We make small assembly machines and sell them through dealers who build them into customers' cells. They ask for a table-top four-axis SCARA robot arm for placing and pressing small parts, to work with the controller cabinet we already sell.

1. 1,000 a year. It is a premium tool: accuracy and life come before price, but dealers do compare prices.
2. Reach 350 mm; carry 3 kg, gripper included; lift at least 100 mm; turn the tool at least one and a half turns.
3. Serve every point from 160 to 350 mm from the first axis, over a 200° arc.
4. Move the tool at 3 m/s sideways, 0.9 m/s vertically and 2,000°/s in rotation. Each arm joint reaches speed within 0.2 s with 3 kg.
5. Repeat positions within ±0.02 mm.
6. Press down steadily with 150 N.
7. Weigh at most 16 kg and stand at most 800 mm high, its own cables included. The foot fits a 160 mm square and takes four M8 bolts on a 120 mm square.
8. Customers' grippers clamp on a 16 mm h7 round end. An 8 mm hose must pass through it.
9. The controller gives 200 V and 600 W for all motors, and 24 V and 5 V for the rest. Its cables end in a size 20, 17-pin bayonet plug and a 68-way half-pitch plug.
10. Bring 15 user wires (15-way D-sub), two 6 mm air lines and one 4 mm line, at 0.5 MPa, to the outer arm.
11. When power fails the tool must not sink, and a person can lower it. Positions are kept for a year switched off. A runaway joint must stop before the arm strikes itself.
12. Dry indoor use, 5 to 40 °C. Any plastic housing round the motors meets UL 94 V-0.
13. Dealers replace cables and expendable items with hand tools, without opening an arm joint.

We machine, grind, weld, fabricate sheet, paint and assemble. Foundries, forges, moulders, extruders, platers, gear makers and electronics assemblers supply us.

# The design

**What 3 kg at 350 mm asks of each axis**

Pressing with 150 N tilts the shoulder bearing with 150 × 0.35 = 52.5 N m and the elbow's with 150 × 0.125 = 19 N m. The stretched arm's inertia about the shoulder is estimated at 1.06 kg m², and about the elbow at 0.14 kg m², rotors included. The 600 W supply divides into four like 150 W servo motors: 0.48 N m rated, 1.43 N m peak.

| Axis | Need | Motor × gearing, before losses | Set limits, rated / peak |
|---|---|---|---|
| Shoulder, 80:1, 375°/s | 1.06 × 6.54 / 0.2 = 35 N m | 38 / 114 N m | 30 / 74 N m |
| Elbow, 50:1, 600°/s | 0.14 × 10.5 / 0.2 = 7 N m | 24 / 72 N m | 16 / 34 N m |
| Lift, 16 mm lead, 1,100 mm/s | 150 N | 0.48 × 1.2 × 2π / 0.016 = 226 N | 150 / 500 N |
| Roll, 11.46:1, 2,600°/s | 0.38 N m, the screw's reaction at 150 N | 5.5 / 16 N m | 4.9 / 12 N m |

The shoulder's 35 N m lasts only while it accelerates, so it counts against the peak. Each top speed needs about 5,000 rpm, which the motor supplier must confirm.

**Main choices**

| Choice | Taken | Alternative | Why it loses |
|---|---|---|---|
| Links | 225 + 125 mm | 175 + 175 mm | At ±110° the elbow is 138 mm from the cable tower's corner, and the nose reaches 219 mm. As taken: 183 against 169 mm |
| Arm gearing | Strain wave | Planetary, 1 arcminute of lash | 0.10 mm of play at the tool, where ±0.02 mm allows 0.04 mm |
| Lift and roll | One ball screw spline, two turning nuts | Roll motor carried on a lift slide | Adds 0.5 kg of motor, plus its gear, to the lifted 3 kg, and flexes its cable at every stroke |
| Roll reduction | Two belt stages | One stage from 18 teeth | 206 teeth, 197 mm across, in a nose 88 mm wide |
| Wiring | Conduit over the arm | Through both joints | Needs a 29 mm hole through gears whose centres hold the motor shafts |

**Joints that carry the arm**

The shoulder motor hangs inside the pedestal under a turned flange. A size 20 cup gear stands on the flange, and its crossed roller bearing carries arm 1 directly. At the elbow a size 17 hat gear joins arm 1 to a second flange, which carries arm 2 and its motor. O-rings keep the grease in. The ±145° elbow brings the tool to 142 mm from the shoulder.

**One shaft that lifts and turns**

The 16 mm shaft has an 11 mm bore for the hose. The spline nut turns it and the screw nut lifts it. Turning the spline nut alone would also screw the shaft up or down, so the lift motor follows the roll. With both at full speed in the adding direction, the lift motor would need about 5,470 rpm. So the controller must hold the lift to 990 mm/s while the roll adds at full speed, a limit not set yet: (990 × 60 / 16 + 433) × 1.2 = 4,975 rpm, and the lift still passes the 900 mm/s asked.

The lift belt runs 35:42. The roll belts run 18:58 and 18:64, 9 and 20 mm wide. At 12 N m the second pulls 12 / 0.03056 = 393 N. Motor plates and countershaft housing slide in slots for tensioning. No post stands inside a belt loop, so each unit comes down with its belt already hung on it.

**Stops before the arm meets its tower**

A stretched full-speed overrun at the shoulder carries an estimated 23 J. A lug under arm 1 meets a steel plate at 111°, backed by an 18 mm urethane pad. At the elbow a dowelled steel block meets a 12 mm pad at 146.5°. A split collar on the shaft, with a urethane ring on each side, catches the lift 6 mm below and 3 mm above its stroke.

**Wires over the top**

The rear box takes the controller's plugs, the air lines and the user connector. Fourteen cables and tubes climb a sheet-steel tower and cross to arm 2 in a 530 mm conduit. I keep its arch to about 700 mm, leaving room under the height limit. A relay board shares out the encoder lines.

**What is cast, turned, cut and moulded**

| Pieces | Material | Process, and what it asks |
|---|---|---|
| Pedestal, arm 1, arm 2 frame | A356 | Gravity die cast, then milled: draft, and 1.5 mm of stock on machined faces. The pedestal's hollow needs a sand core |
| Shoulder and elbow flanges, spline plate, shaft cover | 6061-T6 | Turned and drilled, the shoulder flange and spline plate also milled: bores and pilots on one axis |
| Three large pulleys | 6061-T6 | Turned from toothed stock: no flanges |
| Countershaft housing | 6061-T6 | Milled, with a bearing seat bored from each end |
| Countershaft | C45 | Turned, milled, ground on its fits |
| Two bumper cores, stop block, stop collar | C45 | Milled, blackened |
| Shoulder bumper plates, two motor plates | S235 | Laser cut flat; 9.53 and 4.76 mm |
| Box, connector plate, tower parts, battery cover, shoulder cap, duct plate | DC01 | Laser cut, bent where needed; 1.2 to 2.3 mm |
| Top and bottom covers | ABS V0 | Injection moulded: draft and thin, even walls |
| Window; relay board | Acrylic; FR4 | Laser cut; placed and soldered |

At 1,000 a year, permanent dies suit the three large castings, while sheet parts need no tooling of their own. Arm 1 has 3.5 mm side walls and crossed ribs, open below so that the die can draw.

Motors, gears, ball screw spline, bearings, belts, small pulleys, urethane, connectors, air fittings and conduit are bought.

**Building and servicing**

1. Lower the shoulder motor and flange into the pedestal; add gear, stop and arm 1.
2. Build the elbow motor, flange and gear on the bench, lower them into arm 1 and screw them from below. Add the arm 2 frame.
3. Fit the spline nut and its pulley, countershaft, lift motor, shaft with screw nut, spline plate and roll motor. Tension the belts.
4. Fit collar, shaft cover, duct plate with harness, and covers.
5. Plug in the rear box while it stands 150 mm off, then screw it on.

Six screws clear of the belts release arm 2 with its tensions kept. The harness's air lines pull out of their fittings, its earth lead unscrews, and the rest unplugs behind the tower lid and at the relay board.

**Check against the brief**

- Reach 350 mm, stroke 120 mm for 100, roll ±360° for 540° in all: met.
- Work area: met, 142 to 350 mm over 220°.
- Speed: 6.54 × 0.35 + 10.47 × 0.125 = 3.6 m/s sideways, 1.1 m/s vertically, 2,600°/s: to be tested, since the motors must reach 5,000 rpm.
- 3 kg and 0.2 s to speed: torque suffices on the estimated inertias; to be tested.
- ±0.02 mm: to be tested.
- 150 N press: the lift's rated force covers it; to be tested, since the gear supplier must confirm the tilting loads.
- Mass 14 kg of 16, height about 700 mm of 800, foot 140 × 137 mm of 160 square: met.
- M8 bolts on 120 mm, 16 h7 tool end with 11 mm bore, 17-pin and 68-way sockets, 15 wires, 6, 6 and 4 mm air lines: met.
- Supply: not shown. 4 × 150 = 600 W is shaft power before losses, and the peak limits of shoulder and elbow alone reach 74 × 6.54 + 34 × 10.5 = 841 W. The controller must cap the axes' sum.
- No sinking: not met. The lift motor's brake needs only 0.07 N m for 3.3 kg. But the roll has no brake, and the load could screw the shaft down through the locked nut. Only friction worth 0.007 N m at the roll motor must prevent it. Before release the spline nut must get a friction brake that always drags, holds well over the load's 3.3 × 9.81 × 0.016 / 2π = 0.08 N m, and still lets a hand turn the shaft. On the nut's 31 mm lower end its lining would rub at up to 0.7 m/s, close to the bearing's grease, in the 4 mm or so that the bottom cover leaves. The lining, its spring force and its wear have to be worked out and tried. The model still lacks this brake.
- Lowering by hand: a button releases the brake, on a 24 V feed that the emergency stop leaves on. With no 24 V at all the button is dead, and a person must turn the shaft by hand, which screws it down 16 mm a turn through the locked nut: to be tested.
- Positions kept: to be tested. 2.4 Ah / 0.1 mA = 24,000 h, if the four encoders together draw no more than that.
- Runaway: to be tested. With the elbow folded, the shoulder pad is estimated to stop the arm at 118.5°, and the nose touches the tower at 119°. The elbow is estimated to stop at 153.3°, with contact at 154.9°. Its block catches only 5.5 mm of the pad's 11 mm height. The shoulder's half degree is within the estimate's error, so its pad must grow or stiffen, and both pads' travel be worked out with the motor still driving. The roll has no hard stop.
- V-0 covers: ABS V0 is specified; its listing must hold at the bottom cover's 2 mm wall. Use at 5 to 40 °C: to be tested.
- Battery change: met, two screws and a plug at the rear. Cable changes: to be tested; the top cover stays threaded on the conduit until the harness is unplugged. Belt changes: to be tried; no arm joint opens, but two of the three belts need the shaft and screw nut lifted out.
- Cost: not costed.
- Life: not worked out; the sums for gears, ball screw and belts need the buyer's duty cycle.

The first roll belt passes the lift motor by only 4 mm, and by 3 mm at the ends of the slots.

design.py (build123d, millimetres) builds the pieces and their assembly, and ends with product, the parts list, where each made piece names the folder of its shop programs. Its other words: bodies: what moves as one, the first standing still; joins: how the copies of a body hold; joints: a tree, each at 0 in the pose drawn; couples: gears, screws, belts and cables; cables: drawn only; order: each copy with the way it comes from, and how far; show: about six seconds of the product at work; stands: false if it is held, hung or bolted down; mounted: what a wall, door or bench holds; in_place: wound, tied or threaded where it sits; yearly: how many are made in a year; spec: the ratings, loads, sizes and flows of such a product; drives: what moves each axis; tools: tool points with their payload; unit: two parts of one bought reducer or screw; tolerances: datums, sizes and fits that matter, by piece. Part 1 of 4:

FILE: design.py
"""Four-axis SCARA robot, 350 mm reach, 3 kg: pedestal with connector box and tower, arm 1, arm 2 and a ball screw spline."""

import math
from functools import cache

from build123d import *


def polar(radius, angle, centre=(0, 0)):
    return centre[0] + radius * math.cos(math.radians(angle)), centre[1] + radius * math.sin(math.radians(angle))


def ring(diameter, count, start=0, centre=(0, 0)):
    return [polar(diameter / 2, start + k * 360 / count, centre) for k in range(count)]


def centre_distance(pitch, belt_teeth, small, large):
    b = pitch * (belt_teeth - (small + large) / 2)
    return (b + math.sqrt(b * b - 2 * (pitch * (large - small) / math.pi) ** 2)) / 4


# ---- Axes
ARM1_LENGTH, ARM2_LENGTH = 225, 125
ARM1_Z, ARM2_Z = 241, 309  # undersides of the arms, above the table
SHOULDER_ANGLE, ELBOW_ANGLE, SHAFT_DROP = -107.5, -127.5, 30
SHOULDER_RANGE, ELBOW_RANGE, ROLL_RANGE, STROKE = 110, 145, 360, 120
SHOULDER_RATIO, ELBOW_RATIO, LEAD = 80, 50, 16

# ---- Shop sizes
CLEAR = {3: 3.4, 4: 4.5, 5: 5.5, 6: 6.6, 8: 9}
PITCH = {3: 0.5, 4: 0.7, 5: 0.8, 6: 1, 8: 1.25}
FIT, LEAD_IN = 0.03, 0.5  # play of a pilot, off the shaft; chamfer at its mouth
STOCK = 1.5  # left on castings where they are machined
THIN, SHEET, THICK, HEAVY, PLATE = 1.21, 1.52, 1.9, 2.28, 4.76  # sheet gauges
WALL = 2.5  # moulded covers

# ---- Pedestal
FOOT_WIDTH, FOOT_DEPTH, FOOT_HEIGHT, FOOT_CORNER, FOOT_RIM, FOOT_RECESS = 140, 137, 12, 5, 5, 6
FOOT_BOLTS = [(x, y) for x in (-60, 60) for y in (-60, 60)]  # M8 table bolts
FOOT_PIN, FOOT_SLOT, FOOT_SLOT_LENGTH, FOOT_PIN_D = (-45, 60), (45, 60), 9, 6  # 6 H7 locating pins
COLUMN_R, COLUMN_BACK, COLUMN_CORNER, COLUMN_BLEND, COLUMN_DRAFT, PEDESTAL_TOP = 55, -46, 6, 3, 0.6, 221
SPINE_HALF, SPINE_BACK, SPINE_SEAT, SPINE_CORNER = 50.2, -67.5, -52.5, 4  # the block that the connector box laps over
ROOM_R, ROOM_DRAFT, ROOM_CEILING = 49, 0.8, 207  # round a sand core
LEDGE = (-50, 200)  # y of its front and z of its underside; it takes the stop bolts' threads
HATCH_WIDTH, HATCH_Z, HATCH_CORNER = 60, (22, 196), 8  # cable way into the box
EARTH_POINT, EARTH_Z = (-15, 40), 26
PILOT_D, PILOT_HEIGHT = 62, 4  # both motor flanges
FLANGE_BOLTS, FLANGE_PIN = ring(84, 4, 45), (42, 0)
PIN_D, PIN_PRESS, PIN_PLAY = 4, 0.02, 0.1
SMALL_PIN_D, PIN_LENGTH, PIN_SEAT, PIN_RUN_OUT = 3, {3: 8, 4: 10}, 5.5, 0.6  # dowels that clock the arm's joints
RETAINING_BOLT = (-45, -39)
# The shoulder's stop: a dowelled steel core behind the flange, with a urethane pad and a steel striker plate at each end of its wall.
# A lug of arm 1 meets a plate flat just past the range, and the pad stops an overrun before the folded arm 2 could reach the tower
SHOULDER_STOP_ANGLE, STRIKER_GAUGE, STRIKER_CORNER = 111, 9.53, 0.5
BUMPER_ANGLE, BUMPER_SETBACK = 116.5, 6.8  # with the shoulder at this angle, the pad's face is parallel to the lug's and so far behind it
BUMPER_SPAN, BUMPER_PAD, BUMPER_HEIGHT = (46, 64), 18, 10.5  # the span: the pad's ends, along the lug's face from the shoulder
BUMPER_BASE, BUMPER_WALL, BUMPER_GAP, BUMPER_WELL = 8, 7, 1, 14  # the gap: to the flange
SHOULDER_STOPS, BUMPER_PINS = [(way * 11, -58.5) for way in (-1, 1)], [(way * 33, -56) for way in (-1, 1)]
BUMPER_PIN_D, PEDESTAL_PIN_LENGTH, PEDESTAL_PIN_SEAT = 6, 16, 8

# ---- Connector box and tower: x across, y up from the table, z out of the rear face
PANEL_Y = -110
BOX_HALF, BOX_BOTTOM, BOX_TOP, BOX_DEPTH, BOX_END_DEPTH, BOX_NOTCH = 48.5, 12.5, 213, 56, 42, 20
SEAT_HALF = 46.9
BOX_SCREW_DEPTH, BOX_SCREW_HEIGHTS, BOX_THREAD = 49, (51, 170), 8
PLATE_SCREWS = [(x, y) for x in (-39.5, 39.5) for y in (61, 170)]
RECEPTACLE, RECEPTACLE_D = (-25.5, 34.7), 34  # bayonet shell size 20
RECEPTACLE_SCREWS = ring(29.4 * math.sqrt(2), 4, 45, RECEPTACLE)
AIR_BLUE, AIR_BLACK, AIR_SMALL, AIR_SPARE = (29.5, 25), (29.5, 47), (6.5, 47), (6.5, 25)
AIR_THREAD = {6: 14, 4: 12}  # tube size: bulkhead thread
USER_PORT, USER_POSTS, USER_SHELL, USER_FLANGE = (-2.5, 68), 33.3, (24.6, 7.9), (39.1, 12.5)  # D-sub, size A
USER_REAR, USER_CUTOUT = (27.5, 10.7, 4), (28.8, 11.4)  # its rear shell and panel cut-out to IEC 60807
SIGNAL_PORT, SIGNAL_POSTS, SIGNAL_SHELL, SIGNAL_FLANGE = (-36.5, 109), 58, (47, 6), (65, 10)  # half-pitch D, 68 ways
BATTERY, BATTERY_COVER, BATTERY_EAR = (12, 106.5), (43, 33, 20), 10
BATTERY_SCREWS = [(BATTERY[0] + way * 27, BATTERY[1]) for way in (-1, 1)]
BATTERY_LEADS = [(BATTERY[0] + way * 6, 85) for way in (-1, 1)]
WINDOW, WINDOW_SIZE, WINDOW_THICKNESS, SIGHT, SIGHT_SIZE = (10, 159.5), (47, 31), 1.5, (11.5, 162.5), (35, 20)
WINDOW_SCREWS = [(-10, 162), (20, 148)]
BATTERY_PAD, PAD_SQUEEZE = 3, 1  # foam under the pack
PLATE_SIZE, PLATE_MIDDLE = (90, 124), (0, 118)
# The connector plate is the earth bar, with one lead a stud: from the receptacle, to the pedestal, to arm 2. Each stud, and the way its terminal points
PLATE_STUDS, STUD_TURNS = [(RECEPTACLE[0], 90), (36, 76), (36, 91)], (-90, 0, 0)
BOARD_SIZE, BOARD_MIDDLE, BOARD_THICKNESS, STANDOFF = (62, 80), (7, 138), 1.6, 12
# the switch and the button serve calibration only, with the window unscrewed
MONITOR_LEDS, MONITOR_SWITCH, MONITOR_BUTTON = [(x, 168) for x in (-2, 4, 10, 16, 24)], (1, 158.5), (17, 159)
BOARD_SCREWS = WINDOW_SCREWS + [(-18, 118), (32, 118)]
BOARD_PLUGS = {"controller": (7, 105), "J1": (7, 118), "J2": (-10, 130), "J3": (24, 130), "J4": (-10, 140),
               "brake": (29, 140), "battery": (7, 130), "spare battery": (7, 140)}
TOWER_HALF, TOWER_FRONT, TOWER_BACK, TOWER_TOP = 28.5, -24, 30.5, 366
TOWER_FOOT, TOWER_STEP, TOWER_KNEE, TOWER_TAB = 176, 7.5, 195, 14
TOWER_WAY = (48, 186)  # width and lower edge of the cable way
LID_SCREWS = [(x, y) for x in (-22.5, 22.5) for y in (201.5, 359)]
CONDUIT_AT, CONDUIT_D, GLAND_THREAD, GLAND_NUT, GLAND_HEIGHT = 4, 34.5, 37, 53, 44  # NW29 conduit, PG29 fittings
LINK_OUT, LINK_Z, LINK_LENGTH, LINK_GRIP, FERRITE_Z = 15, 262, 20, 10, 322  # the harness's plugs and ferrite, behind the tower's lid

# ---- Servo motor, 150 W: origin in its flange face, shaft along +z
MOTOR_SIDE, MOTOR_FLANGE, MOTOR_LENGTH, BRAKE_LENGTH, ENCODER_LENGTH = 40, 5, 58, 39, 18
MOTOR_PILOT, MOTOR_PCD, MOTOR_SHAFT, MOTOR_SHAFT_LENGTH, SHAFT_FLAT = 30, 46, 8, 25, 0.5
POWER_SOCKET, SOCKET_REACH, PLUG_REACH, PLUG_DEPTH, SOCKET_WALL = 48, 26, 34, 5, 1.5
POWER_PLUG, ENCODER_PLUG, BRAKE_PLUG = (11.5, 5), (9.5, 6.5), (7.5, 8)  # each is too wide or too thick for the others' sockets
POWER_LINK, USER_LINK = (18, 10), (24, 6.5)  # and so are these two
MOTOR_SEAL = (1.3, 0.8)  # width and depth of the seat for a 1 mm O-ring round the pilot
HUBS_D = {3: 16, 4: 20}  # by the size of a hub's two set screws
HUB_D = HUBS_D[3]

# ---- Shoulder: flange and size 20 cup-type strain wave gear
SHOULDER_FLANGE_D, SHOULDER_FLANGE_HEIGHT, SHOULDER_MOTOR_SEAT, MOTOR_RECESS = 104, 15, 1.5, 56
ZERO_MARK, ZERO_MARK_D, ZERO_MARK_LENGTH = polar(SHOULDER_FLANGE_D / 2 + 2, 5), 6.35, 8  # a notch in the flange's rim, to set the origin by
CUP_D, CUP_FLANGE, CUP_PILOT_D, CUP_PILOT, CUP_OUTPUT_D, CUP_HEIGHT = 93, 10, 72, 3, 56, 35
CUP_BOLTS, OUTPUT_BOLTS, CUP_WAVE_Z = ring(82, 8, 22.5), ring(32, 8, 22.5), -2
# The gear seats on its bolting face alone: its spigot ends clear of the recess's floor, and the O-ring bridges that with a fifth of squeeze.
CUP_RELIEF, CUP_SEAL, CUP_GROOVE = 0.3, (60, 2), (2.6, 1.3)  # the ring's bore and cord; its groove's width and depth
OUTPUT_PIN, SEAL_STRETCH = (23.5, 0), 0.4  # each gear's O-ring is a little small for its groove, and so stays in it
CUP_Z = PEDESTAL_TOP + SHOULDER_FLANGE_HEIGHT

# ---- Arm 1: x along it from the shoulder, z from its underside
ARM1_HALF, ARM1_HEIGHT, ARM1_WALL, ARM1_ROOF, ARM1_BLEND, ARM1_DRAFT = 32.5, 47, 3.5, 6, 14, 1
HUB_R, HUB_ROOM_R, HUB_CEILING, RIM_DROP = 51.5, 48, 37, 2
OUTPUT_SEAT = CUP_Z + CUP_HEIGHT - ARM1_Z
BOLT_WELL_D, BOLT_WELL_Z, CAP_D, CAP_SCREWS = 46, 38, 62, ring(54, 3, 0)
BOSS_R, BOSS_TOP, BOSS_ROOM_R, CRESCENT = 43.5, 53, 39.8, (210.5, 36)  # the crescent: x and radius of the arm's end wall
BOSS_SCREW_SEAT, BOSS_FLOOR, BOSS_FLOOR_D = 14.5, 12, 61
BOSS_MARKS = [(0, 18), (21.5, 14)]  # ejector marks on that floor: how far beyond the elbow, diameter
RIB_X, RIB_ANGLE, RIB, POCKET_CORNER = 109, 26, 3.5, 2.5
LUG, LUG_SIZE, LUG_DROP = (61, 20), (20, 15), 7
# The elbow's stop: a steel wedge under the sweep of arm 2's tail, with a urethane pad on each flank
# The block meets a pad at 146.5 degrees, and the pad stops an overrun before the bottom cover could reach arm 1.
ELBOW_STOP_ANGLE, WEDGE_HEIGHT, WEDGE_BACK, WEDGE_SEAT, WEDGE_WELL = 146.5, 11, 81, 4.8, 11
# The wedge stands in a milled pocket, and the tail's milled underside passes 2 above it.
WEDGE_Z, WEDGE_POCKET_BACK, WEDGE_POCKET_HALF, WEDGE_POCKET_CORNER = ARM1_HEIGHT - 1, 85, 27, 8
ELBOW_PAD, ELBOW_PAD_SPAN, WEDGE_FLANK = 12, (46, 62), 68  # thickness; its ends and the end of the wedge's flank, along the block's face from the elbow
WEDGE_SCREWS, WEDGE_BOSS_R, WEDGE_THREAD = [(ARM1_LENGTH - 73, y) for y in (-6.5, 6.5)], 6.5, 13
EYEBOLTS = [(80, 0), (133, 0)]

# ---- Elbow: size 17 hat-type strain wave gear and flange
HAT_Z, HAT_D, HAT_HEIGHT, HAT_PILOT_D, HAT_WAVE_Z, HAT_SEALS = 24, 79, 32, 60, 24, (63, 46)
HAT_BOLTS, SPLINE_BOLTS, HAT_PIN, SPLINE_PIN, FRAME_PIN = ring(72, 12, 0), ring(54, 8, 22.5), polar(36, 15), polar(27, 90), polar(36, 20)
ELBOW_BOLTS = [polar(36, angle) for angle in (78, 122, 166, 210, 247, 318)]  # clear of both drives and their belts, so that arm 2 lifts off whole
ELBOW_FLANGE_D, ELBOW_FLANGE_HEIGHT, ELBOW_SPIGOT, ELBOW_RECESS, ELBOW_MOTOR_TURN = 84, 8, 5, 2, 225

# ---- Arm 2: x along it from the elbow, z from its underside
SHAFT = (ARM2_LENGTH, 0)
NOSE_R, REAR, WIDE, SEAM, COVER_TOP = 44, -78, -81, 51, 172
REAR_CORNERS, FLARE, HEEL, HEEL_ANGLE = (42, 25), (57, WIDE + 40, 40), -63, 30
OUTLINE = [(*SHAFT, NOSE_R), (REAR + REAR_CORNERS[0], NOSE_R - REAR_CORNERS[0], REAR_CORNERS[0]),
           (REAR + REAR_CORNERS[1], WIDE + REAR_CORNERS[1], REAR_CORNERS[1]), FLARE]  # at the seam
FRAME_DRAFT, FRAME_WALL, FLOOR = 2.3, 4.5, 6
COVER_DRAFT, COVER_RAKE, COVER_EDGE, BROW_X, BROW_ANGLE, TURRET_D = 2, 5.5, 7, 101, 25, 50.5
NECK_D, NECK_BORE, NECK_HEIGHT = 48.4, 44.5, 3  # the top cover slides over the shaft cover
PAD_Z, ELBOW_BOSS_Z, ELBOW_SEAT_R, NOSE_FLOOR = -1.5, -6, 43.5, 12
SIDE_LUGS = [(94, NOSE_R, 90), (*polar(REAR_CORNERS[0], 100, OUTLINE[1]), 100), (30, WIDE, 270), (-30, WIDE, 270)]  # x, y, direction
LUG_REACH, LUG_R, LUG_CORNER, LUG_ROOT, LUG_DEPTH, EAR_HEIGHT, EAR_SEAT = 5.5, 5.3, 3, 7.5, 19, 8, 3
LUG_THREAD = 6.2
TAIL_X, TAIL_WIDTH, TAIL_Z = (-75.3, -40), 23.5, -9
KEEL_X, KEEL_HALF, KEEL_Z = (-58, -28), 28, -7  # the blend from the underside to the tail's flanks
TAIL_HOLES, SHIPPING_HOLE = [(-70.5, -7.5), (-70.5, 7.5)], (-50, 0)
NOSE_HOLES, FLOOR_HOLES = [(ARM2_LENGTH + 35, y) for y in (-10, 10)], [(73, 31), (52, 31)]
BLOCK_X, BLOCK_HALF, BLOCK_HEIGHT, BLOCK_SCREWS = (47, 60), 15.5, 16.5, [(53.5, -4.6), (53.5, 4.6)]
BLOCK_STEP = (2, 1.5)  # width and height, at each end
BLOCK_PINS = [(53.5, -11.5), (53.5, 11.5)]  # they take the blow
TONGUE_ANGLE, TONGUE_REACH, TONGUE_WIDTH, TONGUE_CORNER = 210, 66, 38, 11
SKIRT_R, SKIRT_CHORD, SKIRT_HEIGHT, SKIRT_WALL, SKIRT_WELL, SKIRT_BOSS = 40, 30, 5.5, 2, (6, 3), 9.4
LOBE_R, LOBE_HALF, LOBE_FLANK, LOBE_Z, SNOUT_D = 32, 9, 23, -19, 43
SKIRT_SCREWS = [polar(35.2, TONGUE_ANGLE + way * 90) for way in (-1, 1)] + [polar(60, TONGUE_ANGLE)]
TUBE_D, TUBE_TOP, TUBE_HOLE_DROP = 43, 252, 5.5
# The shaft cover stands on the spline plate, and its lip is the lift's upper stop
TUBE_BORE, TUBE_FOOT, TUBE_SPIGOT, TUBE_LIP, TUBE_SCREWS, TUBE_THREAD = 34, 5, (37, 2), (17.5, 3), ring(53, 4, 0), 8.2
GREASE_HOLE_D, GREASE_HOLES = 16, (25, 55)
TAPES = [(-3, 24, 51, 22), (-7, 146, 50, 18)]  # x, z, length, width

# ---- Ball screw spline: shaft 16 h7 with a bore of 11
SHAFT_D, SHAFT_BORE, SHAFT_LENGTH, SHAFT_RAISED = 16, 11, 320, 234.5
NUT_RING_D, NUT_D, NUT_PILOT, NUT_BOLTS = 48, 36, 20, ring(29, 4, 45)
SPLINE_NUT_D, SPLINE_NUT_Z, SPLINE_RING_Z, SPLINE_SEAT = 31, (-31, 23), (2, 21), 7
SPLINE_FLANGE, SPLINE_CORNER, SPLINE_SCREWS = 50, 6.5, ring(56, 4, 45)
SCREW_NUT_Z, SCREW_RING_Z, SCREW_RING_BOLTS = (47, 87), (52, 73), ring(42.5, 4, 45)
BRIM_TURN, NUT_POST_R, NUT_POST_Z, BRIM, BRIM_R, BRIM_FLAT, CROWN_D, CROWN_LID = 25, 4, 54.5, 6, 40.5, 31.5, 62, 10
CROWN_WELL = (6.35, 5.5)  # width and depth of the notches in the crown's bore, where the screws' heads lie below the shaft cover's spigot
NUT_POSTS = [polar(37, BRIM_TURN + angle) for angle in (-90, 0, 90)]
# The stop collar is two like halves, clamped in a groove just deeper than the ball track: the groove's shoulders take the 4 kN of an overrun
COLLAR_D, COLLAR_BORE, COLLAR_HEIGHT, COLLAR_PLAY, COLLAR_SCREW, COLLAR_SEAT, COLLAR_NOTCH, COLLAR_SLIT = 30, 14, 9, 0.1, 11, 4, 6.35, 1.5
# A urethane ring rides on each side of the collar. Past the stroke they run free for 6 down and 3 up, and take a full-speed overrun of 8 J in 4 more.
BUFFER_D, BUFFER_HEIGHT, BUFFER_GRIP, FREE_DOWN = 28, 12, 0.5, 6
COLLAR_Z = ARM2_Z + SCREW_NUT_Z[1] + FREE_DOWN + BUFFER_HEIGHT + STROKE - SHAFT_RAISED  # from the shaft's lower end

# ---- Belt drives, all 3GT
# At the roll's 12 N m peak, belt U2 pulls 393 N (19.7 N a mm of width) and belt U1 122 N; at the rated torque 160 and 50 N.
# Belt U1 passes the J3 motor by 4, and by 3 with both units at the ends of their slots.
GT_PITCH, CORD, BELT_BACK = 3, 0.381, 1.2
GT_GROOVE = [(1.16, 0), (0.99, 0.06), (0.9, 0.22), (0.8, 0.59), (0.6, 0.93), (0, 1.17)]  # half width and depth, along the tip's round, the flank and the root
BELT_Z, BELT_U1, BELT_U2 = (91, 35, 42), (76, 18, 58), (88, 18, 64)  # teeth of the belt, of the small and of the large pulley
NARROW_BELT, WIDE_BELT, BELT_PLAY, PULLEY_FLANGE = 9, 20, 0.5, 1
Z_LEVEL, U1_LEVEL, U2_LEVEL = 37, 57, 14  # the belts' lower edges
COUNTER_ANGLE, LIFT_ANGLE, ROLL_ANGLE = 213, 168, 197
COUNTER = polar(centre_distance(GT_PITCH, *BELT_U2), COUNTER_ANGLE, SHAFT)
LIFT_MOTOR = polar(centre_distance(GT_PITCH, *BELT_Z), LIFT_ANGLE, SHAFT)
ROLL_MOTOR = polar(centre_distance(GT_PITCH, *BELT_U1), ROLL_ANGLE, COUNTER)
Z1_FLANGE_D, U1_FLANGE_D, PINION_FLANGE_D, PINION_BORE, MOTOR_HUB = 38, 22, 22, 9, 7
Z2_WIDTH, U3_TEETH, U3_WEB, U3_RECESS, U3_WELL, U3_ROOM = 11, (-10, 12), 6, 50, 38, 65  # U3's rim hangs round the spline nut's bearing
U2_RECESS, U2_WEB, U2_HUB, KEY_HOLES, KEY_HOLE_D = 49, 4, 9, ring(42, 4, COUNTER_ANGLE), 7  # a key reaches the housing's screws through the web
POST_R, POST_DRAFT, TENSION = 4.5, 1.5, 2
LIFT_POST_Z, ROLL_POST_Z = 48.5, 67.5
LIFT_POSTS, ROLL_POSTS = [(89, 33.4), (21.5, 32), (38, -10.5)], [(-10.5, -44), (-10.5, -68), (45, -71.2)]  # all outside the belts' loops
LIFT_MOTOR_Z, ROLL_MOTOR_Z, ROLL_MOTOR_TURN = LIFT_POST_Z + PLATE, ROLL_POST_Z + PLATE, 90
HOUSING_D, HOUSING_Z, HOUSING_FLANGE, HOUSING_RIB_D, HOUSING_TRAVEL = 30, (36.5, 60), 5, 23, 3
# Ball bearings 6000: tight on the shaft (k5), against its collar; free in the housing (H7), with a little end float
BEARING, BEARING_PLAY, BEARING_FLOAT, JOURNAL_PRESS, PINION_PRESS = (10, 26, 8), 0.01, 0.05, 0.005, 0.03
# The countershaft hangs on the upper bearing by an E-clip, DIN 6799 size 7
E_CLIP, E_CLIP_MOUTH, E_CLIP_GROOVE, E_CLIP_PLAY = (7, 14, 0.9), 5.84, 0.95, 0.05  # bore, outside and thickness; the groove's width; the play: to the bearing
HOUSING_EARS = [(*polar(21.5, COUNTER_ANGLE + turn), size) for turn, size in ((-90, 4), (0, 5), (90, 4))]  # x, y, screw
COUNTER_COLLAR_D, COUNTER_TOP, COUNTER_FLAT = 13, 76, 8

# ---- Duct plate
WASHER, SPRING_WASHER, SMALL_WASHER = 0.8, 0.5, 0.5  # M4, M4, M3
PILLAR, PILLAR_Z, PILLAR_LENGTH = LIFT_POSTS[2], LIFT_MOTOR_Z + WASHER + SPRING_WASHER, 115  # it carries the shelf's free end
DUCT_X, DUCT_HEEL, DUCT_FOOT_Z, DUCT_TOP, DUCT_Y = -46, -61, 47, PILLAR_Z + PILLAR_LENGTH + HEAVY, (-55, 26)
DUCT_FRONT, DUCT_SCREWS = 60, [(-54, y) for y in (-38, -10, 18)]
ARM_AIR_BLUE, ARM_AIR_BLACK, ARM_AIR_SMALL = (-16.5, -53), (-5.5, -35.5), (-26, -34)
ARM_USER_PORT, BUTTON, LAMP = (36, -41), (-29, -17), (-29, 17)
DUCT_STUD = (6.5, 130)  # y, z of the earth stud
# The top cover's raised rim laps the shelf all round its opening, on a foam gasket, and two screws hold it down
COVER_OPENING = [(39, 22, 6), (-24, 16, 12), (-14, -42.5, 22), (39, -58.5, 6)]  # x, y, r of its corners
GASKET_WIDTH, GASKET_HEIGHT, GASKET_SQUEEZE = 5, 3, 1
RIM_Z, RIM_PLAY, RIM_DRAFT, RIM_BOSS_D, SHELF_SCREWS = DUCT_TOP + GASKET_HEIGHT - GASKET_SQUEEZE, 1.5, 3, 7, [(DUCT_FRONT - 5, y) for y in (-55, -12)]

DOWN, UP = (Align.CENTER, Align.CENTER, Align.MAX), (Align.CENTER, Align.CENTER, Align.MIN)
CUT = Mode.SUBTRACT


# ---------------------------------------------------------------- Sketches and features that many pieces share


def hull(*circles):
    """The face that a band spans round circles (x, y, r), which are listed anticlockwise."""
    following = circles[1:] + circles[:1]
    normals = [math.degrees(math.atan2(b[1] - a[1], b[0] - a[0]) - math.acos((a[2] - b[2]) / math.dist(a[:2], b[:2]))) for a, b in zip(circles, following)]
    with BuildSketch() as band:
        with BuildLine():
            for k, (a, b) in enumerate(zip(circles, following)):
                wrap = (normals[k] - normals[k - 1]) % 360
                ThreePointArc(*[polar(a[2], normals[k - 1] + wrap * share, a) for share in (0, 0.5, 1)])
                Line(polar(a[2], normals[k], a), polar(b[2], normals[k], b))
        make_face()
    return band.face()


def oblong(x0, y0, x1, y1, r):
    return hull((x1 - r, y1 - r, r), (x0 + r, y1 - r, r), (x0 + r, y0 + r, r), (x1 - r, y0 + r, r))


def disc(diameter, centre=(0, 0)):
    with BuildSketch() as circle:
        with Locations(centre):
            Circle(diameter / 2)
    return circle.face()


def half_section(*profile):
    """A profile of (radius, z), to be revolved about Z."""
    with BuildSketch(Plane.XZ) as half:
        Polygon(*profile, align=None)
    return half.sketch


def turned(*profile):
    with BuildPart() as body:
        revolve(half_section(*profile), Axis.Z)
    return body.part


def drafted(face, z0, z1, draft, edge=0):
    """A face of the XY plane, extruded from z0 to z1 and narrowing on the way; edge rounds its far end."""
    with BuildPart() as body:
        extrude(face if face.normal_at().Z > 0 else -face, abs(z1 - z0), taper=draft)
        if edge:
            fillet(body.faces().sort_by(Axis.Z)[-1].edges(), edge)
        if z1 < z0:
            mirror(about=Plane.XY, mode=Mode.REPLACE)
    return Pos(0, 0, z0) * body.part


def add_pins(points, diameter, z0, z1, plane=Plane.XY, mode=Mode.ADD):
    with BuildSketch(plane.offset(z0)) as circles:
        with Locations(points):
            Circle(diameter / 2)
    extrude(circles.sketch, z1 - z0, dir=plane.z_dir, mode=mode)


def cut_holes(points, diameter, z0, z1, plane=Plane.XY):
    add_pins(points, diameter, z0, z1, plane, CUT)


def pilot_depth(size, depth):
    return depth + 2.5 * PITCH[size]


def cut_threads(points, size, z0, z1, plane=Plane.XY):
    """Blind threads from z0 to z1, with the tap drill's hole and point beyond."""
    way, core = math.copysign(1, z1 - z0), (size - PITCH[size]) / 2
    end = z0 + way * pilot_depth(size, abs(z1 - z0))
    hole = turned((0, z0), (size / 2, z0), (size / 2, z1), (core, z1), (core, end), (0, end + way * core * math.tan(math.radians(20))))
    with Locations([plane.location * Pos(*p) for p in points]):
        add(hole, mode=CUT)


def cut_seat(centre, diameter, mouth, floor):
    """A bore with a lead-in at its mouth."""
    r, way = diameter / 2, math.copysign(1, floor - mouth)
    bore = half_section((0, mouth), (r + LEAD_IN, mouth), (r, mouth + way * LEAD_IN), (r, floor), (0, floor))
    revolve(Pos(*centre) * bore, Axis((*centre, 0), (0, 0, 1)), mode=CUT)


def cut_pin_seats(points, diameter, z, way):
    """Blind, reamed for a dowel's press fit."""
    cut_holes(points, diameter - PIN_PRESS, z, z + way * (PIN_SEAT + PIN_RUN_OUT))


def bent(points, thickness):
    """The section of a bent strip, from the corners of its middle line; each inside radius is one thickness."""
    corners = [Vector(*p) for p in points]
    ways = [(b - a).normalized() for a, b in zip(corners, corners[1:])]
    across = [Vector(-w.Y, w.X) * (thickness / 2) for w in ways]
    with BuildSketch() as strip:
        with BuildLine():
            for side in (1, -1):
                last = corners[0] + across[0] * side
                for k, corner in enumerate(corners[1:-1]):
                    back = 1.5 * thickness * math.tan(math.radians(ways[k].get_angle(ways[k + 1])) / 2)
                    start, end = corner - ways[k] * back + across[k] * side, corner + ways[k + 1] * back + across[k + 1] * side
                    Line(last, start)
                    TangentArc(start, end, tangent=ways[k])
                    last = end
                Line(last, corners[-1] + across[-1] * side)
            for k in (0, -1):
                Line(corners[k] + across[k], corners[k] - across[k])
        make_face()
    return strip.face()


def posts_of(port, spacing, angle=0):
    return [polar(spacing / 2, angle + turn, port) for turn in (0, 180)]


def user_cutout():
    """The D-sub's opening runs out into the holes of its jack posts."""
    with BuildSketch() as cutout:
        RectangleRounded(*USER_CUTOUT, 2)
        SlotCenterToCenter(USER_POSTS, CLEAR[3] - 0.2)
    return cutout.sketch


# ---------------------------------------------------------------- Base


@cache
def pedestal_skin():
    side = COLUMN_R - COLUMN_CORNER
    with BuildPart() as skin:
        add(drafted(oblong(-FOOT_WIDTH / 2, -FOOT_DEPTH / 2, FOOT_WIDTH / 2, FOOT_DEPTH / 2, FOOT_CORNER), -STOCK, FOOT_HEIGHT, 2, edge=0.6))
        column = hull((0, 0, COLUMN_R), (-side, COLUMN_BACK + COLUMN_CORNER, COLUMN_CORNER), (side, COLUMN_BACK + COLUMN_CORNER, COLUMN_CORNER))
        add(drafted(column, FOOT_HEIGHT, PEDESTAL_TOP + STOCK, COLUMN_DRAFT))
        fillet(skin.faces().filter_by(Plane.XY).sort_by(Axis.Z)[1].inner_wires()[0].edges(), COLUMN_BLEND)
        add(drafted(oblong(-SPINE_HALF, SPINE_BACK, SPINE_HALF, -20, SPINE_CORNER), FOOT_HEIGHT, PEDESTAL_TOP + STOCK, COLUMN_DRAFT))
    return skin.part


@cache
def foot_recess():
    with BuildPart() as recess:
        add(drafted(oblong(FOOT_RIM - FOOT_WIDTH / 2, FOOT_RIM - FOOT_DEPTH / 2, FOOT_WIDTH / 2 - FOOT_RIM, FOOT_DEPTH / 2 - FOOT_RIM, 3), -STOCK, FOOT_RECESS, 3, edge=1.5))
        for x, y in FOOT_BOLTS:
            add(drafted(hull((x, y, 8), (x * 1.1, y * 1.1, 10)), FOOT_RECESS, -STOCK, 3), mode=CUT)
        for x, y in (FOOT_PIN, FOOT_SLOT):
            add(drafted(oblong(x - 10, y - 6.5, x + 10, y + 10, 4), FOOT_RECESS, -STOCK, 3), mode=CUT)
    return recess.part


def room_outline():
    corner = SPINE_BACK + 14
    return hull((0, 0, ROOM_R), (-31, corner, 8), (31, corner, 8))


@cache
def pedestal_room():
    """What the sand core forms. Its box parts at y = 0, and the room and the earth rib both taper from there."""
    with BuildPart() as room:
        add(drafted(room_outline(), -STOCK, ROOM_CEILING, ROOM_DRAFT, edge=3))
        earth_rib = hull((*EARTH_POINT, 6.5), (EARTH_POINT[0], EARTH_POINT[1] + 12, 7.5))
        add(drafted(earth_rib, ROOM_CEILING, EARTH_Z, COLUMN_DRAFT), mode=CUT)
        add(drafted(oblong(-SPINE_HALF, SPINE_BACK, SPINE_HALF, LEDGE[0], SPINE_CORNER), ROOM_CEILING, LEDGE[1], 10), mode=CUT)
    return room.part


def box_screw_plane(side):
    """On the pedestal's seat for one side of the box: x runs along the table, y up, z outward."""
    return Plane((side * SEAT_HALF, PANEL_Y + BOX_SCREW_DEPTH, 0), (0, side, 0), (side, 0, 0))


def make_pedestal():
    with BuildPart() as pedestal:
        add(pedestal_skin())
        add([pedestal_room(), foot_recess()], mode=CUT)
        Box(200, 200, PEDESTAL_TOP, align=UP, mode=Mode.INTERSECT)
        # foot: bolt holes, locating hole and slot, earth screw
        cut_holes(FOOT_BOLTS, CLEAR[8], 0, FOOT_HEIGHT)
        cut_holes([FOOT_PIN], FOOT_PIN_D, 0, FOOT_HEIGHT)
        with BuildSketch():
            with Locations(FOOT_SLOT):
                SlotOverall(FOOT_SLOT_LENGTH, FOOT_PIN_D)
        extrude(amount=FOOT_HEIGHT, mode=CUT)
        cut_threads([EARTH_POINT], 4, EARTH_Z, EARTH_Z + 9)
        # top: seat of the shoulder flange, its pin, bolts and pins of the stop
        cut_seat((0, 0), PILOT_D, PEDESTAL_TOP, ROOM_CEILING)
        cut_holes(FLANGE_BOLTS, 5, PEDESTAL_TOP, ROOM_CEILING - 3)
        cut_threads(SHOULDER_STOPS, 8, PEDESTAL_TOP, ROOM_CEILING)
        for pins, d in (([FLANGE_PIN], PIN_D), (BUMPER_PINS, BUMPER_PIN_D)):
            cut_holes(pins, d - PIN_PRESS, PEDESTAL_TOP, PEDESTAL_TOP - PEDESTAL_PIN_SEAT - PIN_RUN_OUT)
        cut_threads([RETAINING_BOLT], 8, PEDESTAL_TOP, PEDESTAL_TOP - 33)
        # rear: cable hatch, and seats for the box
        with BuildSketch(Plane.XZ.offset(-SPINE_SEAT)):
            with Locations((0, sum(HATCH_Z) / 2)):
                RectangleRounded(HATCH_WIDTH, HATCH_Z[1] - HATCH_Z[0], HATCH_CORNER)
            with Locations([(side * (SEAT_HALF + 6.5), BOX_NOTCH - 7) for side in (-1, 1)]):
                RectangleRounded(13, PEDESTAL_TOP, 6.4, align=(Align.CENTER, Align.MIN))
        extrude(amount=20, mode=CUT)
        for side in (-1, 1):
            cut_threads([(0, z) for z in BOX_SCREW_HEIGHTS], 4, 0, -BOX_THREAD, box_screw_plane(side))
    return pedestal.part


def motor_screws(turn):
    return ring(MOTOR_PCD, 2, turn)


MOTOR_THREAD = 6.5  # blind, so that no grease passes


def motor_seat_profile(z, way):
    """From the motor's face inward: the O-ring's seat and the lead-in of the pilot."""
    r, (width, depth) = MOTOR_PILOT / 2, MOTOR_SEAL
    return [(r + width, z), (r + width, z + way * depth), (r + 0.3, z + way * depth), (r, z + way * (depth + 0.3))]


def shoulder_flange_profile():
    r, pilot, top, c = SHOULDER_FLANGE_D / 2, (PILOT_D - FIT) / 2, SHOULDER_FLANGE_HEIGHT, LEAD_IN
    outside = [(pilot - c, -PILOT_HEIGHT), (pilot, c - PILOT_HEIGHT), (pilot, 0), (r - c, 0), (r, c), (r, top - c), (r - c, top)]
    bore, cup, floor = MOTOR_PILOT / 2, CUP_PILOT_D / 2, top - CUP_PILOT - CUP_RELIEF
    inside = [(MOTOR_RECESS / 2 + c, -PILOT_HEIGHT), (MOTOR_RECESS / 2, c - PILOT_HEIGHT), (MOTOR_RECESS / 2, SHOULDER_MOTOR_SEAT),
              *motor_seat_profile(SHOULDER_MOTOR_SEAT, 1), (bore, floor), (cup, floor), (cup, top - c), (cup + c, top)]
    return outside, inside


def make_shoulder_flange():
    outside, inside = shoulder_flange_profile()
    top = SHOULDER_FLANGE_HEIGHT
    with BuildPart() as flange:
        revolve(half_section(*outside, *inside[::-1]), Axis.Z)
        cut_holes(FLANGE_BOLTS, CLEAR[5], top, 0)
        cut_holes(CUP_BOLTS, 5, top, 0)
        cut_holes([FLANGE_PIN], PIN_D + PIN_PLAY, top, 0)
        cut_holes(FLANGE_BOLTS, 9.5, top, top - 5.5)
        cut_holes([ZERO_MARK], ZERO_MARK_D, top, top - ZERO_MARK_LENGTH)
        cut_threads(motor_screws(-45), 4, SHOULDER_MOTOR_SEAT, SHOULDER_MOTOR_SEAT + MOTOR_THREAD)
    return flange.part


def at_shoulder_stop(side, x, behind, angle=BUMPER_ANGLE):
    """Arm 1's frame at this angle to that side, moved x along the lug's face and so far behind it."""
    return Rot(0, 0, 90 + side * angle) * Pos(x, side * (LUG[1] + LUG_SIZE[1] / 2 + behind))


def at_pad_face(side):
    return at_shoulder_stop(side, sum(BUMPER_SPAN) / 2, BUMPER_SETBACK)


def bumper_outline(front):
    """Round both ends of the core, from so far behind the lug's face to the back of the wall."""
    r, back = 2, BUMPER_SETBACK + BUMPER_PAD + BUMPER_WALL
    corners = [at_shoulder_stop(1, x, behind).position for x, behind in ((BUMPER_SPAN[0], front + r), (BUMPER_SPAN[1], front + r), (BUMPER_SPAN[1], back - r))]
    return hull(*[(p.X, p.Y, r) for p in corners], *[(-p.X, p.Y, r) for p in corners[::-1]])


def bumper_base_outline():
    with BuildSketch() as outline:
        add(bumper_outline(0))
        Circle(SHOULDER_FLANGE_D / 2 + BUMPER_GAP, mode=CUT)
    return outline.face()


def bumper_wall_outline():
    return bumper_outline(BUMPER_SETBACK + BUMPER_PAD)


def make_shoulder_bumper_core():
    top = BUMPER_BASE + BUMPER_HEIGHT
    with BuildPart() as core:
        extrude(bumper_base_outline(), BUMPER_BASE, dir=(0, 0, 1))
        extrude(bumper_wall_outline(), top, dir=(0, 0, 1))
        cut_holes(SHOULDER_STOPS, CLEAR[8], 0, BUMPER_BASE)
        cut_holes(SHOULDER_STOPS, BUMPER_WELL, BUMPER_BASE, top)
        cut_holes(BUMPER_PINS, BUMPER_PIN_D + PIN_PLAY, 0, BUMPER_BASE)
    return core.part


def make_shoulder_bumper_plate():
    """A wedge that lies on the core's base, with its back on the pad and its thin end to the flange; turned over, it serves the other side."""
    r = STRIKER_CORNER
    ends = BUMPER_SPAN[0] + r, BUMPER_SPAN[1] - r
    front = [at_shoulder_stop(1, x, r, SHOULDER_STOP_ANGLE) for x in ends]
    back = [at_shoulder_stop(1, x, BUMPER_SETBACK - r) for x in ends[::-1]]
    corners = [(at_pad_face(1).inverse() * corner).position for corner in front + back]
    with BuildPart() as plate:
        extrude(hull(*[(p.X, p.Y, r) for p in corners]), STRIKER_GAUGE, dir=(0, 0, 1))
    return plate.part


def panel_cutouts():
    with BuildSketch() as cutouts:
        with Locations(RECEPTACLE):
            Circle(RECEPTACLE_D / 2 + 0.25)
        with Locations(RECEPTACLE_SCREWS + BATTERY_SCREWS):
            Circle(CLEAR[3] / 2)
        with Locations(PLATE_SCREWS):
            Circle(CLEAR[4] / 2)
        with Locations(BATTERY_LEADS):
            Circle(2)
        with Locations(AIR_BLUE, AIR_BLACK, AIR_SPARE):
            Circle(AIR_THREAD[6] / 2 + 0.25)
        with Locations(AIR_SMALL):
            Circle(AIR_THREAD[4] / 2 + 0.25)
        with Locations(USER_PORT):
            RectangleRounded(USER_FLANGE[0] + 1, USER_FLANGE[1] + 1, 0.8)
        with Locations(SIGNAL_PORT):
            RectangleRounded(SIGNAL_FLANGE[1] + 1, SIGNAL_FLANGE[0] + 1, 0.8)
        with Locations(WINDOW):
            RectangleRounded(WINDOW_SIZE[0] + 0.6, WINDOW_SIZE[1] + 0.6, 0.8)
    return cutouts.sketch


BOX_SIDE = [(BOX_BOTTOM + SHEET + 0.3, 2 * SHEET), (BOX_BOTTOM + SHEET + 0.3, BOX_END_DEPTH), (BOX_NOTCH, BOX_END_DEPTH), (BOX_NOTCH, BOX_DEPTH),
            (BOX_TOP - SHEET - 0.3, BOX_DEPTH), (BOX_TOP - SHEET - 0.3, 2 * SHEET)]  # height, depth


def make_connector_box():
    t, x = SHEET, BOX_HALF - SHEET / 2
    low, high = BOX_BOTTOM + t / 2, BOX_TOP - t / 2
    with BuildPart() as box:
        across = bent([(-x, -3 * t), (-x, -t / 2), (x, -t / 2), (x, -3 * t)], t)
        extrude(Plane.XZ.offset(-BOX_BOTTOM - 2 * t) * across, BOX_TOP - BOX_BOTTOM - 4 * t, dir=(0, 1, 0))
        along = bent([(low, -3 * t), (low, -t / 2), (high, -t / 2), (high, -3 * t)], t)
        extrude(Plane.YZ * along, BOX_HALF - 2 * t, both=True)
        with BuildSketch(Plane.YZ.offset(-BOX_HALF), Plane.YZ.offset(BOX_HALF - t)):
            Polygon(*[(y, -depth) for y, depth in BOX_SIDE[::-1]], align=None)
            with Locations([(y, -BOX_SCREW_DEPTH) for y in BOX_SCREW_HEIGHTS]):
                Circle(CLEAR[4] / 2, mode=CUT)
        extrude(amount=t, dir=(1, 0, 0))
        with Locations((0, low, -2 * t), (0, high, -2 * t)):
            Box(2 * BOX_HALF, t, BOX_END_DEPTH - 2 * t, align=DOWN)
        extrude(panel_cutouts(), -t, mode=CUT)
        with Locations((0, TOWER_WAY[1], 0)):
            Box(TOWER_WAY[0], 40, -TOWER_FRONT - 2 * t, align=(Align.CENTER, Align.MIN, Align.MAX), mode=CUT)
    return box.part


def connector_plate_outline():
    with BuildSketch() as outline:
        with Locations(PLATE_MIDDLE):
            RectangleRounded(*PLATE_SIZE, 3)
        with Locations(USER_PORT):
            add(user_cutout(), mode=CUT)
        with Locations(SIGNAL_PORT):
            RectangleRounded(SIGNAL_SHELL[1] + 1.5, SIGNAL_SHELL[0] + 1.5, 2, mode=CUT)
        with Locations(SIGHT):
            RectangleRounded(*SIGHT_SIZE, 1, mode=CUT)
        with Locations(BATTERY_LEADS):
            Circle(2.5, mode=CUT)
    return outline.sketch


CLINCH_D, STUD_D = 4.2, 4  # shanks of the M3 clinch nuts and standoffs, and of the M4 studs


def make_connector_plate():
    with BuildPart() as plate:
        extrude(connector_plate_outline(), THICK)
        cut_holes(PLATE_SCREWS, CLEAR[4], 0, THICK)
        cut_holes(posts_of(SIGNAL_PORT, SIGNAL_POSTS, 90), CLEAR[3], 0, THICK)
        cut_holes(BOARD_SCREWS + BATTERY_SCREWS, CLINCH_D, 0, THICK)
        cut_holes(PLATE_STUDS, STUD_D, 0, THICK)
    return plate.part


TOWER_SIDE = [(TOWER_TOP, TOWER_FRONT), (TOWER_TOP, TOWER_BACK), (TOWER_KNEE, TOWER_BACK), (TOWER_FOOT, TOWER_STEP), (TOWER_FOOT, 0), (BOX_TOP, 0), (BOX_TOP, TOWER_FRONT)]
TOWER_INSIDE = TOWER_HALF - SHEET


def make_tower():
    x, z = TOWER_HALF - SHEET / 2, TOWER_FRONT + SHEET / 2
    with BuildPart() as tower:
        extrude(Plane.XZ * bent([(-x, TOWER_BACK), (-x, z), (x, z), (x, TOWER_BACK)], SHEET), TOWER_TOP, dir=(0, 1, 0))
        with BuildSketch(Plane.YZ):
            Polygon(*TOWER_SIDE, align=None)
        extrude(amount=TOWER_HALF + 1, both=True, mode=Mode.INTERSECT)
    return tower.part


TOWER_TOP_LINE = [(TOWER_TOP - THICK / 2, TOWER_FRONT + 2 * SHEET), (TOWER_TOP - THICK / 2, TOWER_BACK - THICK / 2), (TOWER_TOP - TOWER_TAB, TOWER_BACK - THICK / 2)]
TOWER_END_LINE = [(TOWER_FOOT + THICK / 2, 0), (TOWER_FOOT + THICK / 2, TOWER_STEP - 0.4), (TOWER_KNEE + 0.4, TOWER_BACK - THICK / 2), (TOWER_KNEE + TOWER_TAB, TOWER_BACK - THICK / 2)]


def make_tower_top():
    with BuildPart() as top:
        extrude(Plane.YZ * bent(TOWER_TOP_LINE, THICK), TOWER_INSIDE, both=True)
        with BuildSketch(Plane.XZ.offset(-TOWER_TOP)):
            with Locations((0, TOWER_FRONT + 2 * SHEET)):
                Trapezoid(2 * TOWER_INSIDE, SHEET, 45, rotation=180, align=(Align.CENTER, Align.MIN))
        extrude(amount=THICK)
        cut_holes([(0, CONDUIT_AT)], GLAND_THREAD + 0.5, -TOWER_TOP, THICK - TOWER_TOP, Plane.XZ)
        cut_holes(LID_SCREWS[1::2], CLEAR[4], TOWER_BACK, TOWER_BACK - THICK)
    return top.part


def make_tower_end():
    with BuildPart() as end:
        extrude(Plane.YZ * bent(TOWER_END_LINE, THICK), TOWER_INSIDE, both=True)
        cut_holes(LID_SCREWS[::2], CLEAR[4], TOWER_BACK, TOWER_BACK - THICK)
    return end.part


def make_tower_lid():
    with BuildPart() as lid:
        with BuildSketch():
            add(oblong(-TOWER_HALF, TOWER_KNEE, TOWER_HALF, TOWER_TOP, 1))
            with Locations(LID_SCREWS):
                Circle(CLEAR[4] / 2, mode=CUT)
        extrude(amount=SHEET)
    return lid.part


def battery_cover_line():
    x, ear, top = (BATTERY_COVER[0] - THIN) / 2, BATTERY_COVER[0] / 2 + BATTERY_EAR, BATTERY_COVER[2] - THIN / 2
    return [(-ear, THIN / 2), (-x, THIN / 2), (-x, top), (x, top), (x, THIN / 2), (ear, THIN / 2)]


def make_battery_cover():
    with BuildPart() as cover:
        extrude(Plane.XZ * bent(battery_cover_line(), THIN), BATTERY_COVER[1] / 2, both=True)
        fillet(cover.edges().filter_by(Axis.Z).filter_by(lambda e: abs(e.center().X) > BATTERY_COVER[0] / 2 + 1), 2)
        cut_holes([(x - BATTERY[0], 0) for x, _ in BATTERY_SCREWS], CLEAR[3], 0, THIN)
    return cover.part


def make_window():
    with BuildPart() as window:
        with BuildSketch():
            RectangleRounded(*WINDOW_SIZE, 1)
            with Locations([(x - WINDOW[0], y - WINDOW[1]) for x, y in WINDOW_SCREWS]):
                Circle(CLEAR[3] / 2, mode=CUT)
        extrude(amount=WINDOW_THICKNESS)
    return window.part

def make_relay_board():
    with BuildPart() as board:
        with BuildSketch():
            Rectangle(*BOARD_SIZE)
            with Locations([(x - BOARD_MIDDLE[0], y - BOARD_MIDDLE[1]) for x, y in BOARD_SCREWS]):
                Circle(1.6, mode=CUT)
        extrude(amount=BOARD_THICKNESS)
    return board.part


# ---------------------------------------------------------------- Arm 1

ELBOW = (ARM1_LENGTH, 0)
ELBOW_PIN = ARM1_LENGTH + HAT_PIN[0], HAT_PIN[1]


def stop_lug(side):
    return Pos(LUG[0], side * LUG[1]) * oblong(-LUG_SIZE[0] / 2, -LUG_SIZE[1] / 2, LUG_SIZE[0] / 2, LUG_SIZE[1] / 2, 3)


@cache
def arm1_skin():
    with BuildSketch() as plan:
        Circle(HUB_R)
        with Locations(ELBOW):
            Circle(BOSS_R)
        Rectangle(ARM1_LENGTH, 2 * ARM1_HALF, align=(Align.MIN, Align.CENTER))
        fillet(plan.vertices().filter_by(lambda v: abs(abs(v.Y) - ARM1_HALF) < 0.01), ARM1_BLEND)
    boss_d = 2 * (BOSS_R - ARM1_HEIGHT * math.tan(math.radians(ARM1_DRAFT)))
    with BuildPart() as skin:
        add(drafted(plan.face(), 0, ARM1_HEIGHT, ARM1_DRAFT))
        add(drafted(disc(boss_d, ELBOW), ARM1_HEIGHT, BOSS_TOP + STOCK, 2 * ARM1_DRAFT))
        add(drafted(disc(CAP_D - 1), ARM1_HEIGHT, ARM1_HEIGHT + STOCK, 5))
        add(drafted(disc(2 * HUB_R), 0, -RIM_DROP, ARM1_DRAFT))
        add(drafted(disc(2 * BOSS_R, ELBOW), 0, -RIM_DROP, ARM1_DRAFT))
        add(drafted(disc(2 * CRESCENT[1], (CRESCENT[0], 0)), 0, -RIM_DROP, ARM1_DRAFT))
        for side in (-1, 1):
            add(drafted(stop_lug(side), 0, -LUG_DROP, 3))
    return skin.part


@cache
def arm1_room():
    """What the lower die forms: the pockets between the crossed ribs, the shoulder hub's hollow and the elbow recess."""
    r, slope = POCKET_CORNER, math.tan(math.radians(RIB_ANGLE))
    rise, edge = (RIB / 2 + r) / math.cos(math.radians(RIB_ANGLE)), ARM1_HALF - ARM1_WALL - r
    clear, neck = LUG[0] + LUG_SIZE[0] / 2 + r + 0.5, LUG[1] - LUG_SIZE[1] / 2 - r - 0.5
    flank = hull((RIB_X, rise, r), (RIB_X + (edge - rise) / slope, edge, r), (clear, edge, r), (clear, rise + (RIB_X - clear) * slope, r))
    inner = hull((RIB_X - rise / slope, 0, r), (RIB_X - (rise + neck) / slope, neck, r), (HUB_R + r + 1, neck - 0.5, r), (HUB_R + r + 1, 0.5 - neck, r),
                 (RIB_X - (rise + neck) / slope, -neck, r))
    corner = RIB_X + (rise + edge) / slope
    with BuildSketch() as outer:
        add(hull((RIB_X + rise / slope, 0, r), (corner, -edge, r), (CRESCENT[0] - 10, -edge, r), (CRESCENT[0] - 10, edge, r), (corner, edge, r)))
        add(disc(2 * CRESCENT[1] + 1, (CRESCENT[0], 0)), mode=CUT)
        fillet(outer.vertices().sort_by(Axis.X)[-2:], r)
    with BuildPart() as room:
        add([drafted(face, 0, ARM1_HEIGHT - ARM1_ROOF, ARM1_DRAFT, edge=1.5) for face in (flank, flank.mirror(Plane.XZ), inner, outer.face())])
        add(drafted(hull(*[(*p, WEDGE_BOSS_R) for p in WEDGE_SCREWS]), ARM1_HEIGHT - ARM1_ROOF, ARM1_HEIGHT - WEDGE_THREAD, 3), mode=CUT)
        add(drafted(disc(2 * HUB_ROOM_R), -RIM_DROP, HUB_CEILING, ARM1_DRAFT, edge=3))
        add(drafted(disc(CUP_OUTPUT_D + 12), HUB_CEILING, OUTPUT_SEAT - 2, 5), mode=CUT)
        add(drafted(disc(2 * BOSS_ROOM_R, ELBOW), -RIM_DROP, BOSS_SCREW_SEAT - 0.5, 1.5))
        add(drafted(disc(BOSS_FLOOR_D + 1, ELBOW), BOSS_SCREW_SEAT - 0.5, BOSS_FLOOR, 14), mode=CUT)
        add([drafted(disc(d, (ARM1_LENGTH + x, 0)), BOSS_FLOOR, BOSS_FLOOR - 0.5, 14) for x, d in BOSS_MARKS], mode=CUT)
    return room.part


def arm1_wells():
    """What the upper die forms: the cored bore for the elbow gear, with its grease well."""
    with BuildPart() as wells:
        add(drafted(disc(HAT_D - 2, ELBOW), BOSS_TOP + STOCK, HAT_Z + STOCK, 2))
        add(drafted(disc(56, ELBOW), HAT_Z + STOCK, HAT_Z - 6, 10, edge=2))
    return wells.part


def wedge_pocket():
    with BuildSketch() as pocket:
        add(oblong(ARM1_LENGTH - WEDGE_POCKET_BACK, -WEDGE_POCKET_HALF, ARM1_LENGTH, WEDGE_POCKET_HALF, WEDGE_POCKET_CORNER))
        add(disc(2 * BOSS_R, ELBOW), mode=CUT)
        fillet(pocket.vertices().sort_by(Axis.X)[-2:], WEDGE_POCKET_CORNER)
    return pocket.face()


HAT_RELIEF = 0.4  # above its pilot the bore stands clear of the gear


def make_arm1():
    with BuildPart() as arm:
        add(arm1_skin())
        add([arm1_room(), arm1_wells()], mode=CUT)
        # shoulder: seat on the gear's output, bolt well, recess for the cap
        cut_seat((0, 0), CUP_OUTPUT_D, OUTPUT_SEAT - 2, OUTPUT_SEAT)
        cut_holes([(0, 0)], CAP_D + 0.5, ARM1_HEIGHT + STOCK, ARM1_HEIGHT - 1.5)
        cut_holes([(0, 0)], BOLT_WELL_D, ARM1_HEIGHT, BOLT_WELL_Z)
        cut_holes(OUTPUT_BOLTS, CLEAR[6], BOLT_WELL_Z, OUTPUT_SEAT)
        cut_pin_seats([OUTPUT_PIN], PIN_D, OUTPUT_SEAT, 1)
        cut_threads(CAP_SCREWS, 3, ARM1_HEIGHT - 1.5, ARM1_HEIGHT - 9)
        # elbow: top face, bore and screw ring
        cut_holes([ELBOW], 100, BOSS_TOP, BOSS_TOP + STOCK)
        cut_seat(ELBOW, HAT_D + HAT_RELIEF, BOSS_TOP, HAT_Z + 5)
        cut_holes([ELBOW], HAT_D, HAT_Z + 5, HAT_Z)
        screws = [(ARM1_LENGTH + x, y) for x, y in HAT_BOLTS]
        cut_holes(screws, CLEAR[3], BOSS_FLOOR, HAT_Z)
        cut_holes(screws, 6, BOSS_FLOOR, BOSS_SCREW_SEAT)
        cut_pin_seats([ELBOW_PIN], SMALL_PIN_D, HAT_Z, -1)
        cut_holes(EYEBOLTS, 6, ARM1_HEIGHT, ARM1_HEIGHT - ARM1_ROOF - 1)
        extrude(Pos(0, 0, WEDGE_Z) * wedge_pocket(), ARM1_HEIGHT - WEDGE_Z, dir=(0, 0, 1), mode=CUT)
        cut_holes(WEDGE_SCREWS, 6, WEDGE_Z, ARM1_HEIGHT - WEDGE_THREAD - 1)
    return arm.part


def at_elbow_stop(side):
    """Arm 2's frame on arm 1's top, as the block touches the pad on that side."""
    return Pos(*ELBOW) * Rot(0, 0, side * ELBOW_STOP_ANGLE)


def wedge_outline():
    r = 1.5
    tip, flank = [(at_elbow_stop(1) * Pos(x, BLOCK_HALF + ELBOW_PAD + r)).position for x in (ELBOW_PAD_SPAN[0], WEDGE_FLANK)]
    corners = [(tip.X, tip.Y), (flank.X, flank.Y), (ARM1_LENGTH - WEDGE_BACK + r, flank.Y)]
    return hull(*[(x, y, r) for x, y in corners], *[(x, -y, r) for x, y in corners[::-1]])


def make_elbow_bumper_core():
    with BuildPart() as wedge:
        extrude(wedge_outline(), WEDGE_HEIGHT, dir=(0, 0, 1))
        cut_holes(WEDGE_SCREWS, CLEAR[6], 0, WEDGE_HEIGHT)
        cut_holes(WEDGE_SCREWS, WEDGE_WELL, WEDGE_SEAT, WEDGE_HEIGHT)
    return wedge.part


def make_shoulder_cap():
    with BuildPart() as cap:
        with BuildSketch():
            Circle(CAP_D / 2)
            with Locations(CAP_SCREWS):
                Circle(CLEAR[3] / 2, mode=CUT)
        extrude(amount=SHEET)
    return cap.part


# ---------------------------------------------------------------- Arm 2

ELBOW_MOTOR_SEAT = ELBOW_FLANGE_HEIGHT + ELBOW_SPIGOT


def elbow_flange_profile():
    r, pilot, shoulder, top, c = ELBOW_FLANGE_D / 2, (PILOT_D - FIT) / 2, ELBOW_FLANGE_HEIGHT, ELBOW_MOTOR_SEAT, LEAD_IN
    outside = [(r - c, 0), (r, c), (r, shoulder - c), (r - c, shoulder), (pilot, shoulder), (pilot, top - c), (pilot - c, top)]
    bore, hat = MOTOR_PILOT / 2, HAT_PILOT_D / 2
    inside = [(hat + c, 0), (hat, c), (hat, ELBOW_RECESS), (bore, ELBOW_RECESS), *motor_seat_profile(top, -1)[::-1]]
    return outside, inside


def make_elbow_flange():
    outside, inside = elbow_flange_profile()
    with BuildPart() as flange:
        revolve(half_section(*outside, *inside[::-1]), Axis.Z)
        cut_holes(SPLINE_BOLTS, CLEAR[3], ELBOW_MOTOR_SEAT, 0)
        cut_holes(ELBOW_BOLTS, 4, ELBOW_FLANGE_HEIGHT, 0)
        cut_holes([FRAME_PIN], PIN_D - PIN_PRESS, ELBOW_FLANGE_HEIGHT, 0)
        cut_holes([SPLINE_PIN], SMALL_PIN_D - PIN_PRESS, ELBOW_MOTOR_SEAT, 0)
        cut_threads(motor_screws(0), 4, ELBOW_MOTOR_SEAT, ELBOW_MOTOR_SEAT - MOTOR_THREAD)
    return flange.part


def arm2_outline(inset=0):
    return hull(*[(x, y, r - inset) for x, y, r in OUTLINE])


def lug_place(x, y, direction):
    return Pos(x, y) * Rot(0, 0, direction)


def lug_outline():
    inset = LUG_R - LUG_CORNER
    return hull((LUG_REACH + inset, -inset, LUG_CORNER), (LUG_REACH + inset, inset, LUG_CORNER), (-4, 0, LUG_ROOT + 0.5))


def skirt_outline(grow=0):
    """The bottom cover's plan about the shaft: a disc with a flat in front, and a tongue under the countershaft."""
    with BuildSketch() as outline:
        Circle(SKIRT_R + grow)
        with Locations((SKIRT_CHORD + grow, 0)):
            Rectangle(20, 80, align=(Align.MIN, Align.CENTER), mode=CUT)
        add(Rot(0, 0, TONGUE_ANGLE) * oblong(0, -TONGUE_WIDTH / 2 - grow, TONGUE_REACH + grow, TONGUE_WIDTH / 2 + grow, TONGUE_CORNER + grow))
    return outline.face()


def about_shaft(points):
    return [(ARM2_LENGTH + x, y) for x, y in points]


COVER_SCREWS = [polar(LUG_REACH, direction, (x, y)) for x, y, direction in SIDE_LUGS]
HOUSING_SCREWS = [(COUNTER[0] + x, COUNTER[1] + y, size) for x, y, size in HOUSING_EARS]
NOSE_PAD_R = 41.5
HEEL_PLANE = Plane((HEEL, 0, 0), (0, 1, 0), (math.sin(math.radians(HEEL_ANGLE)), 0, math.cos(math.radians(HEEL_ANGLE))))
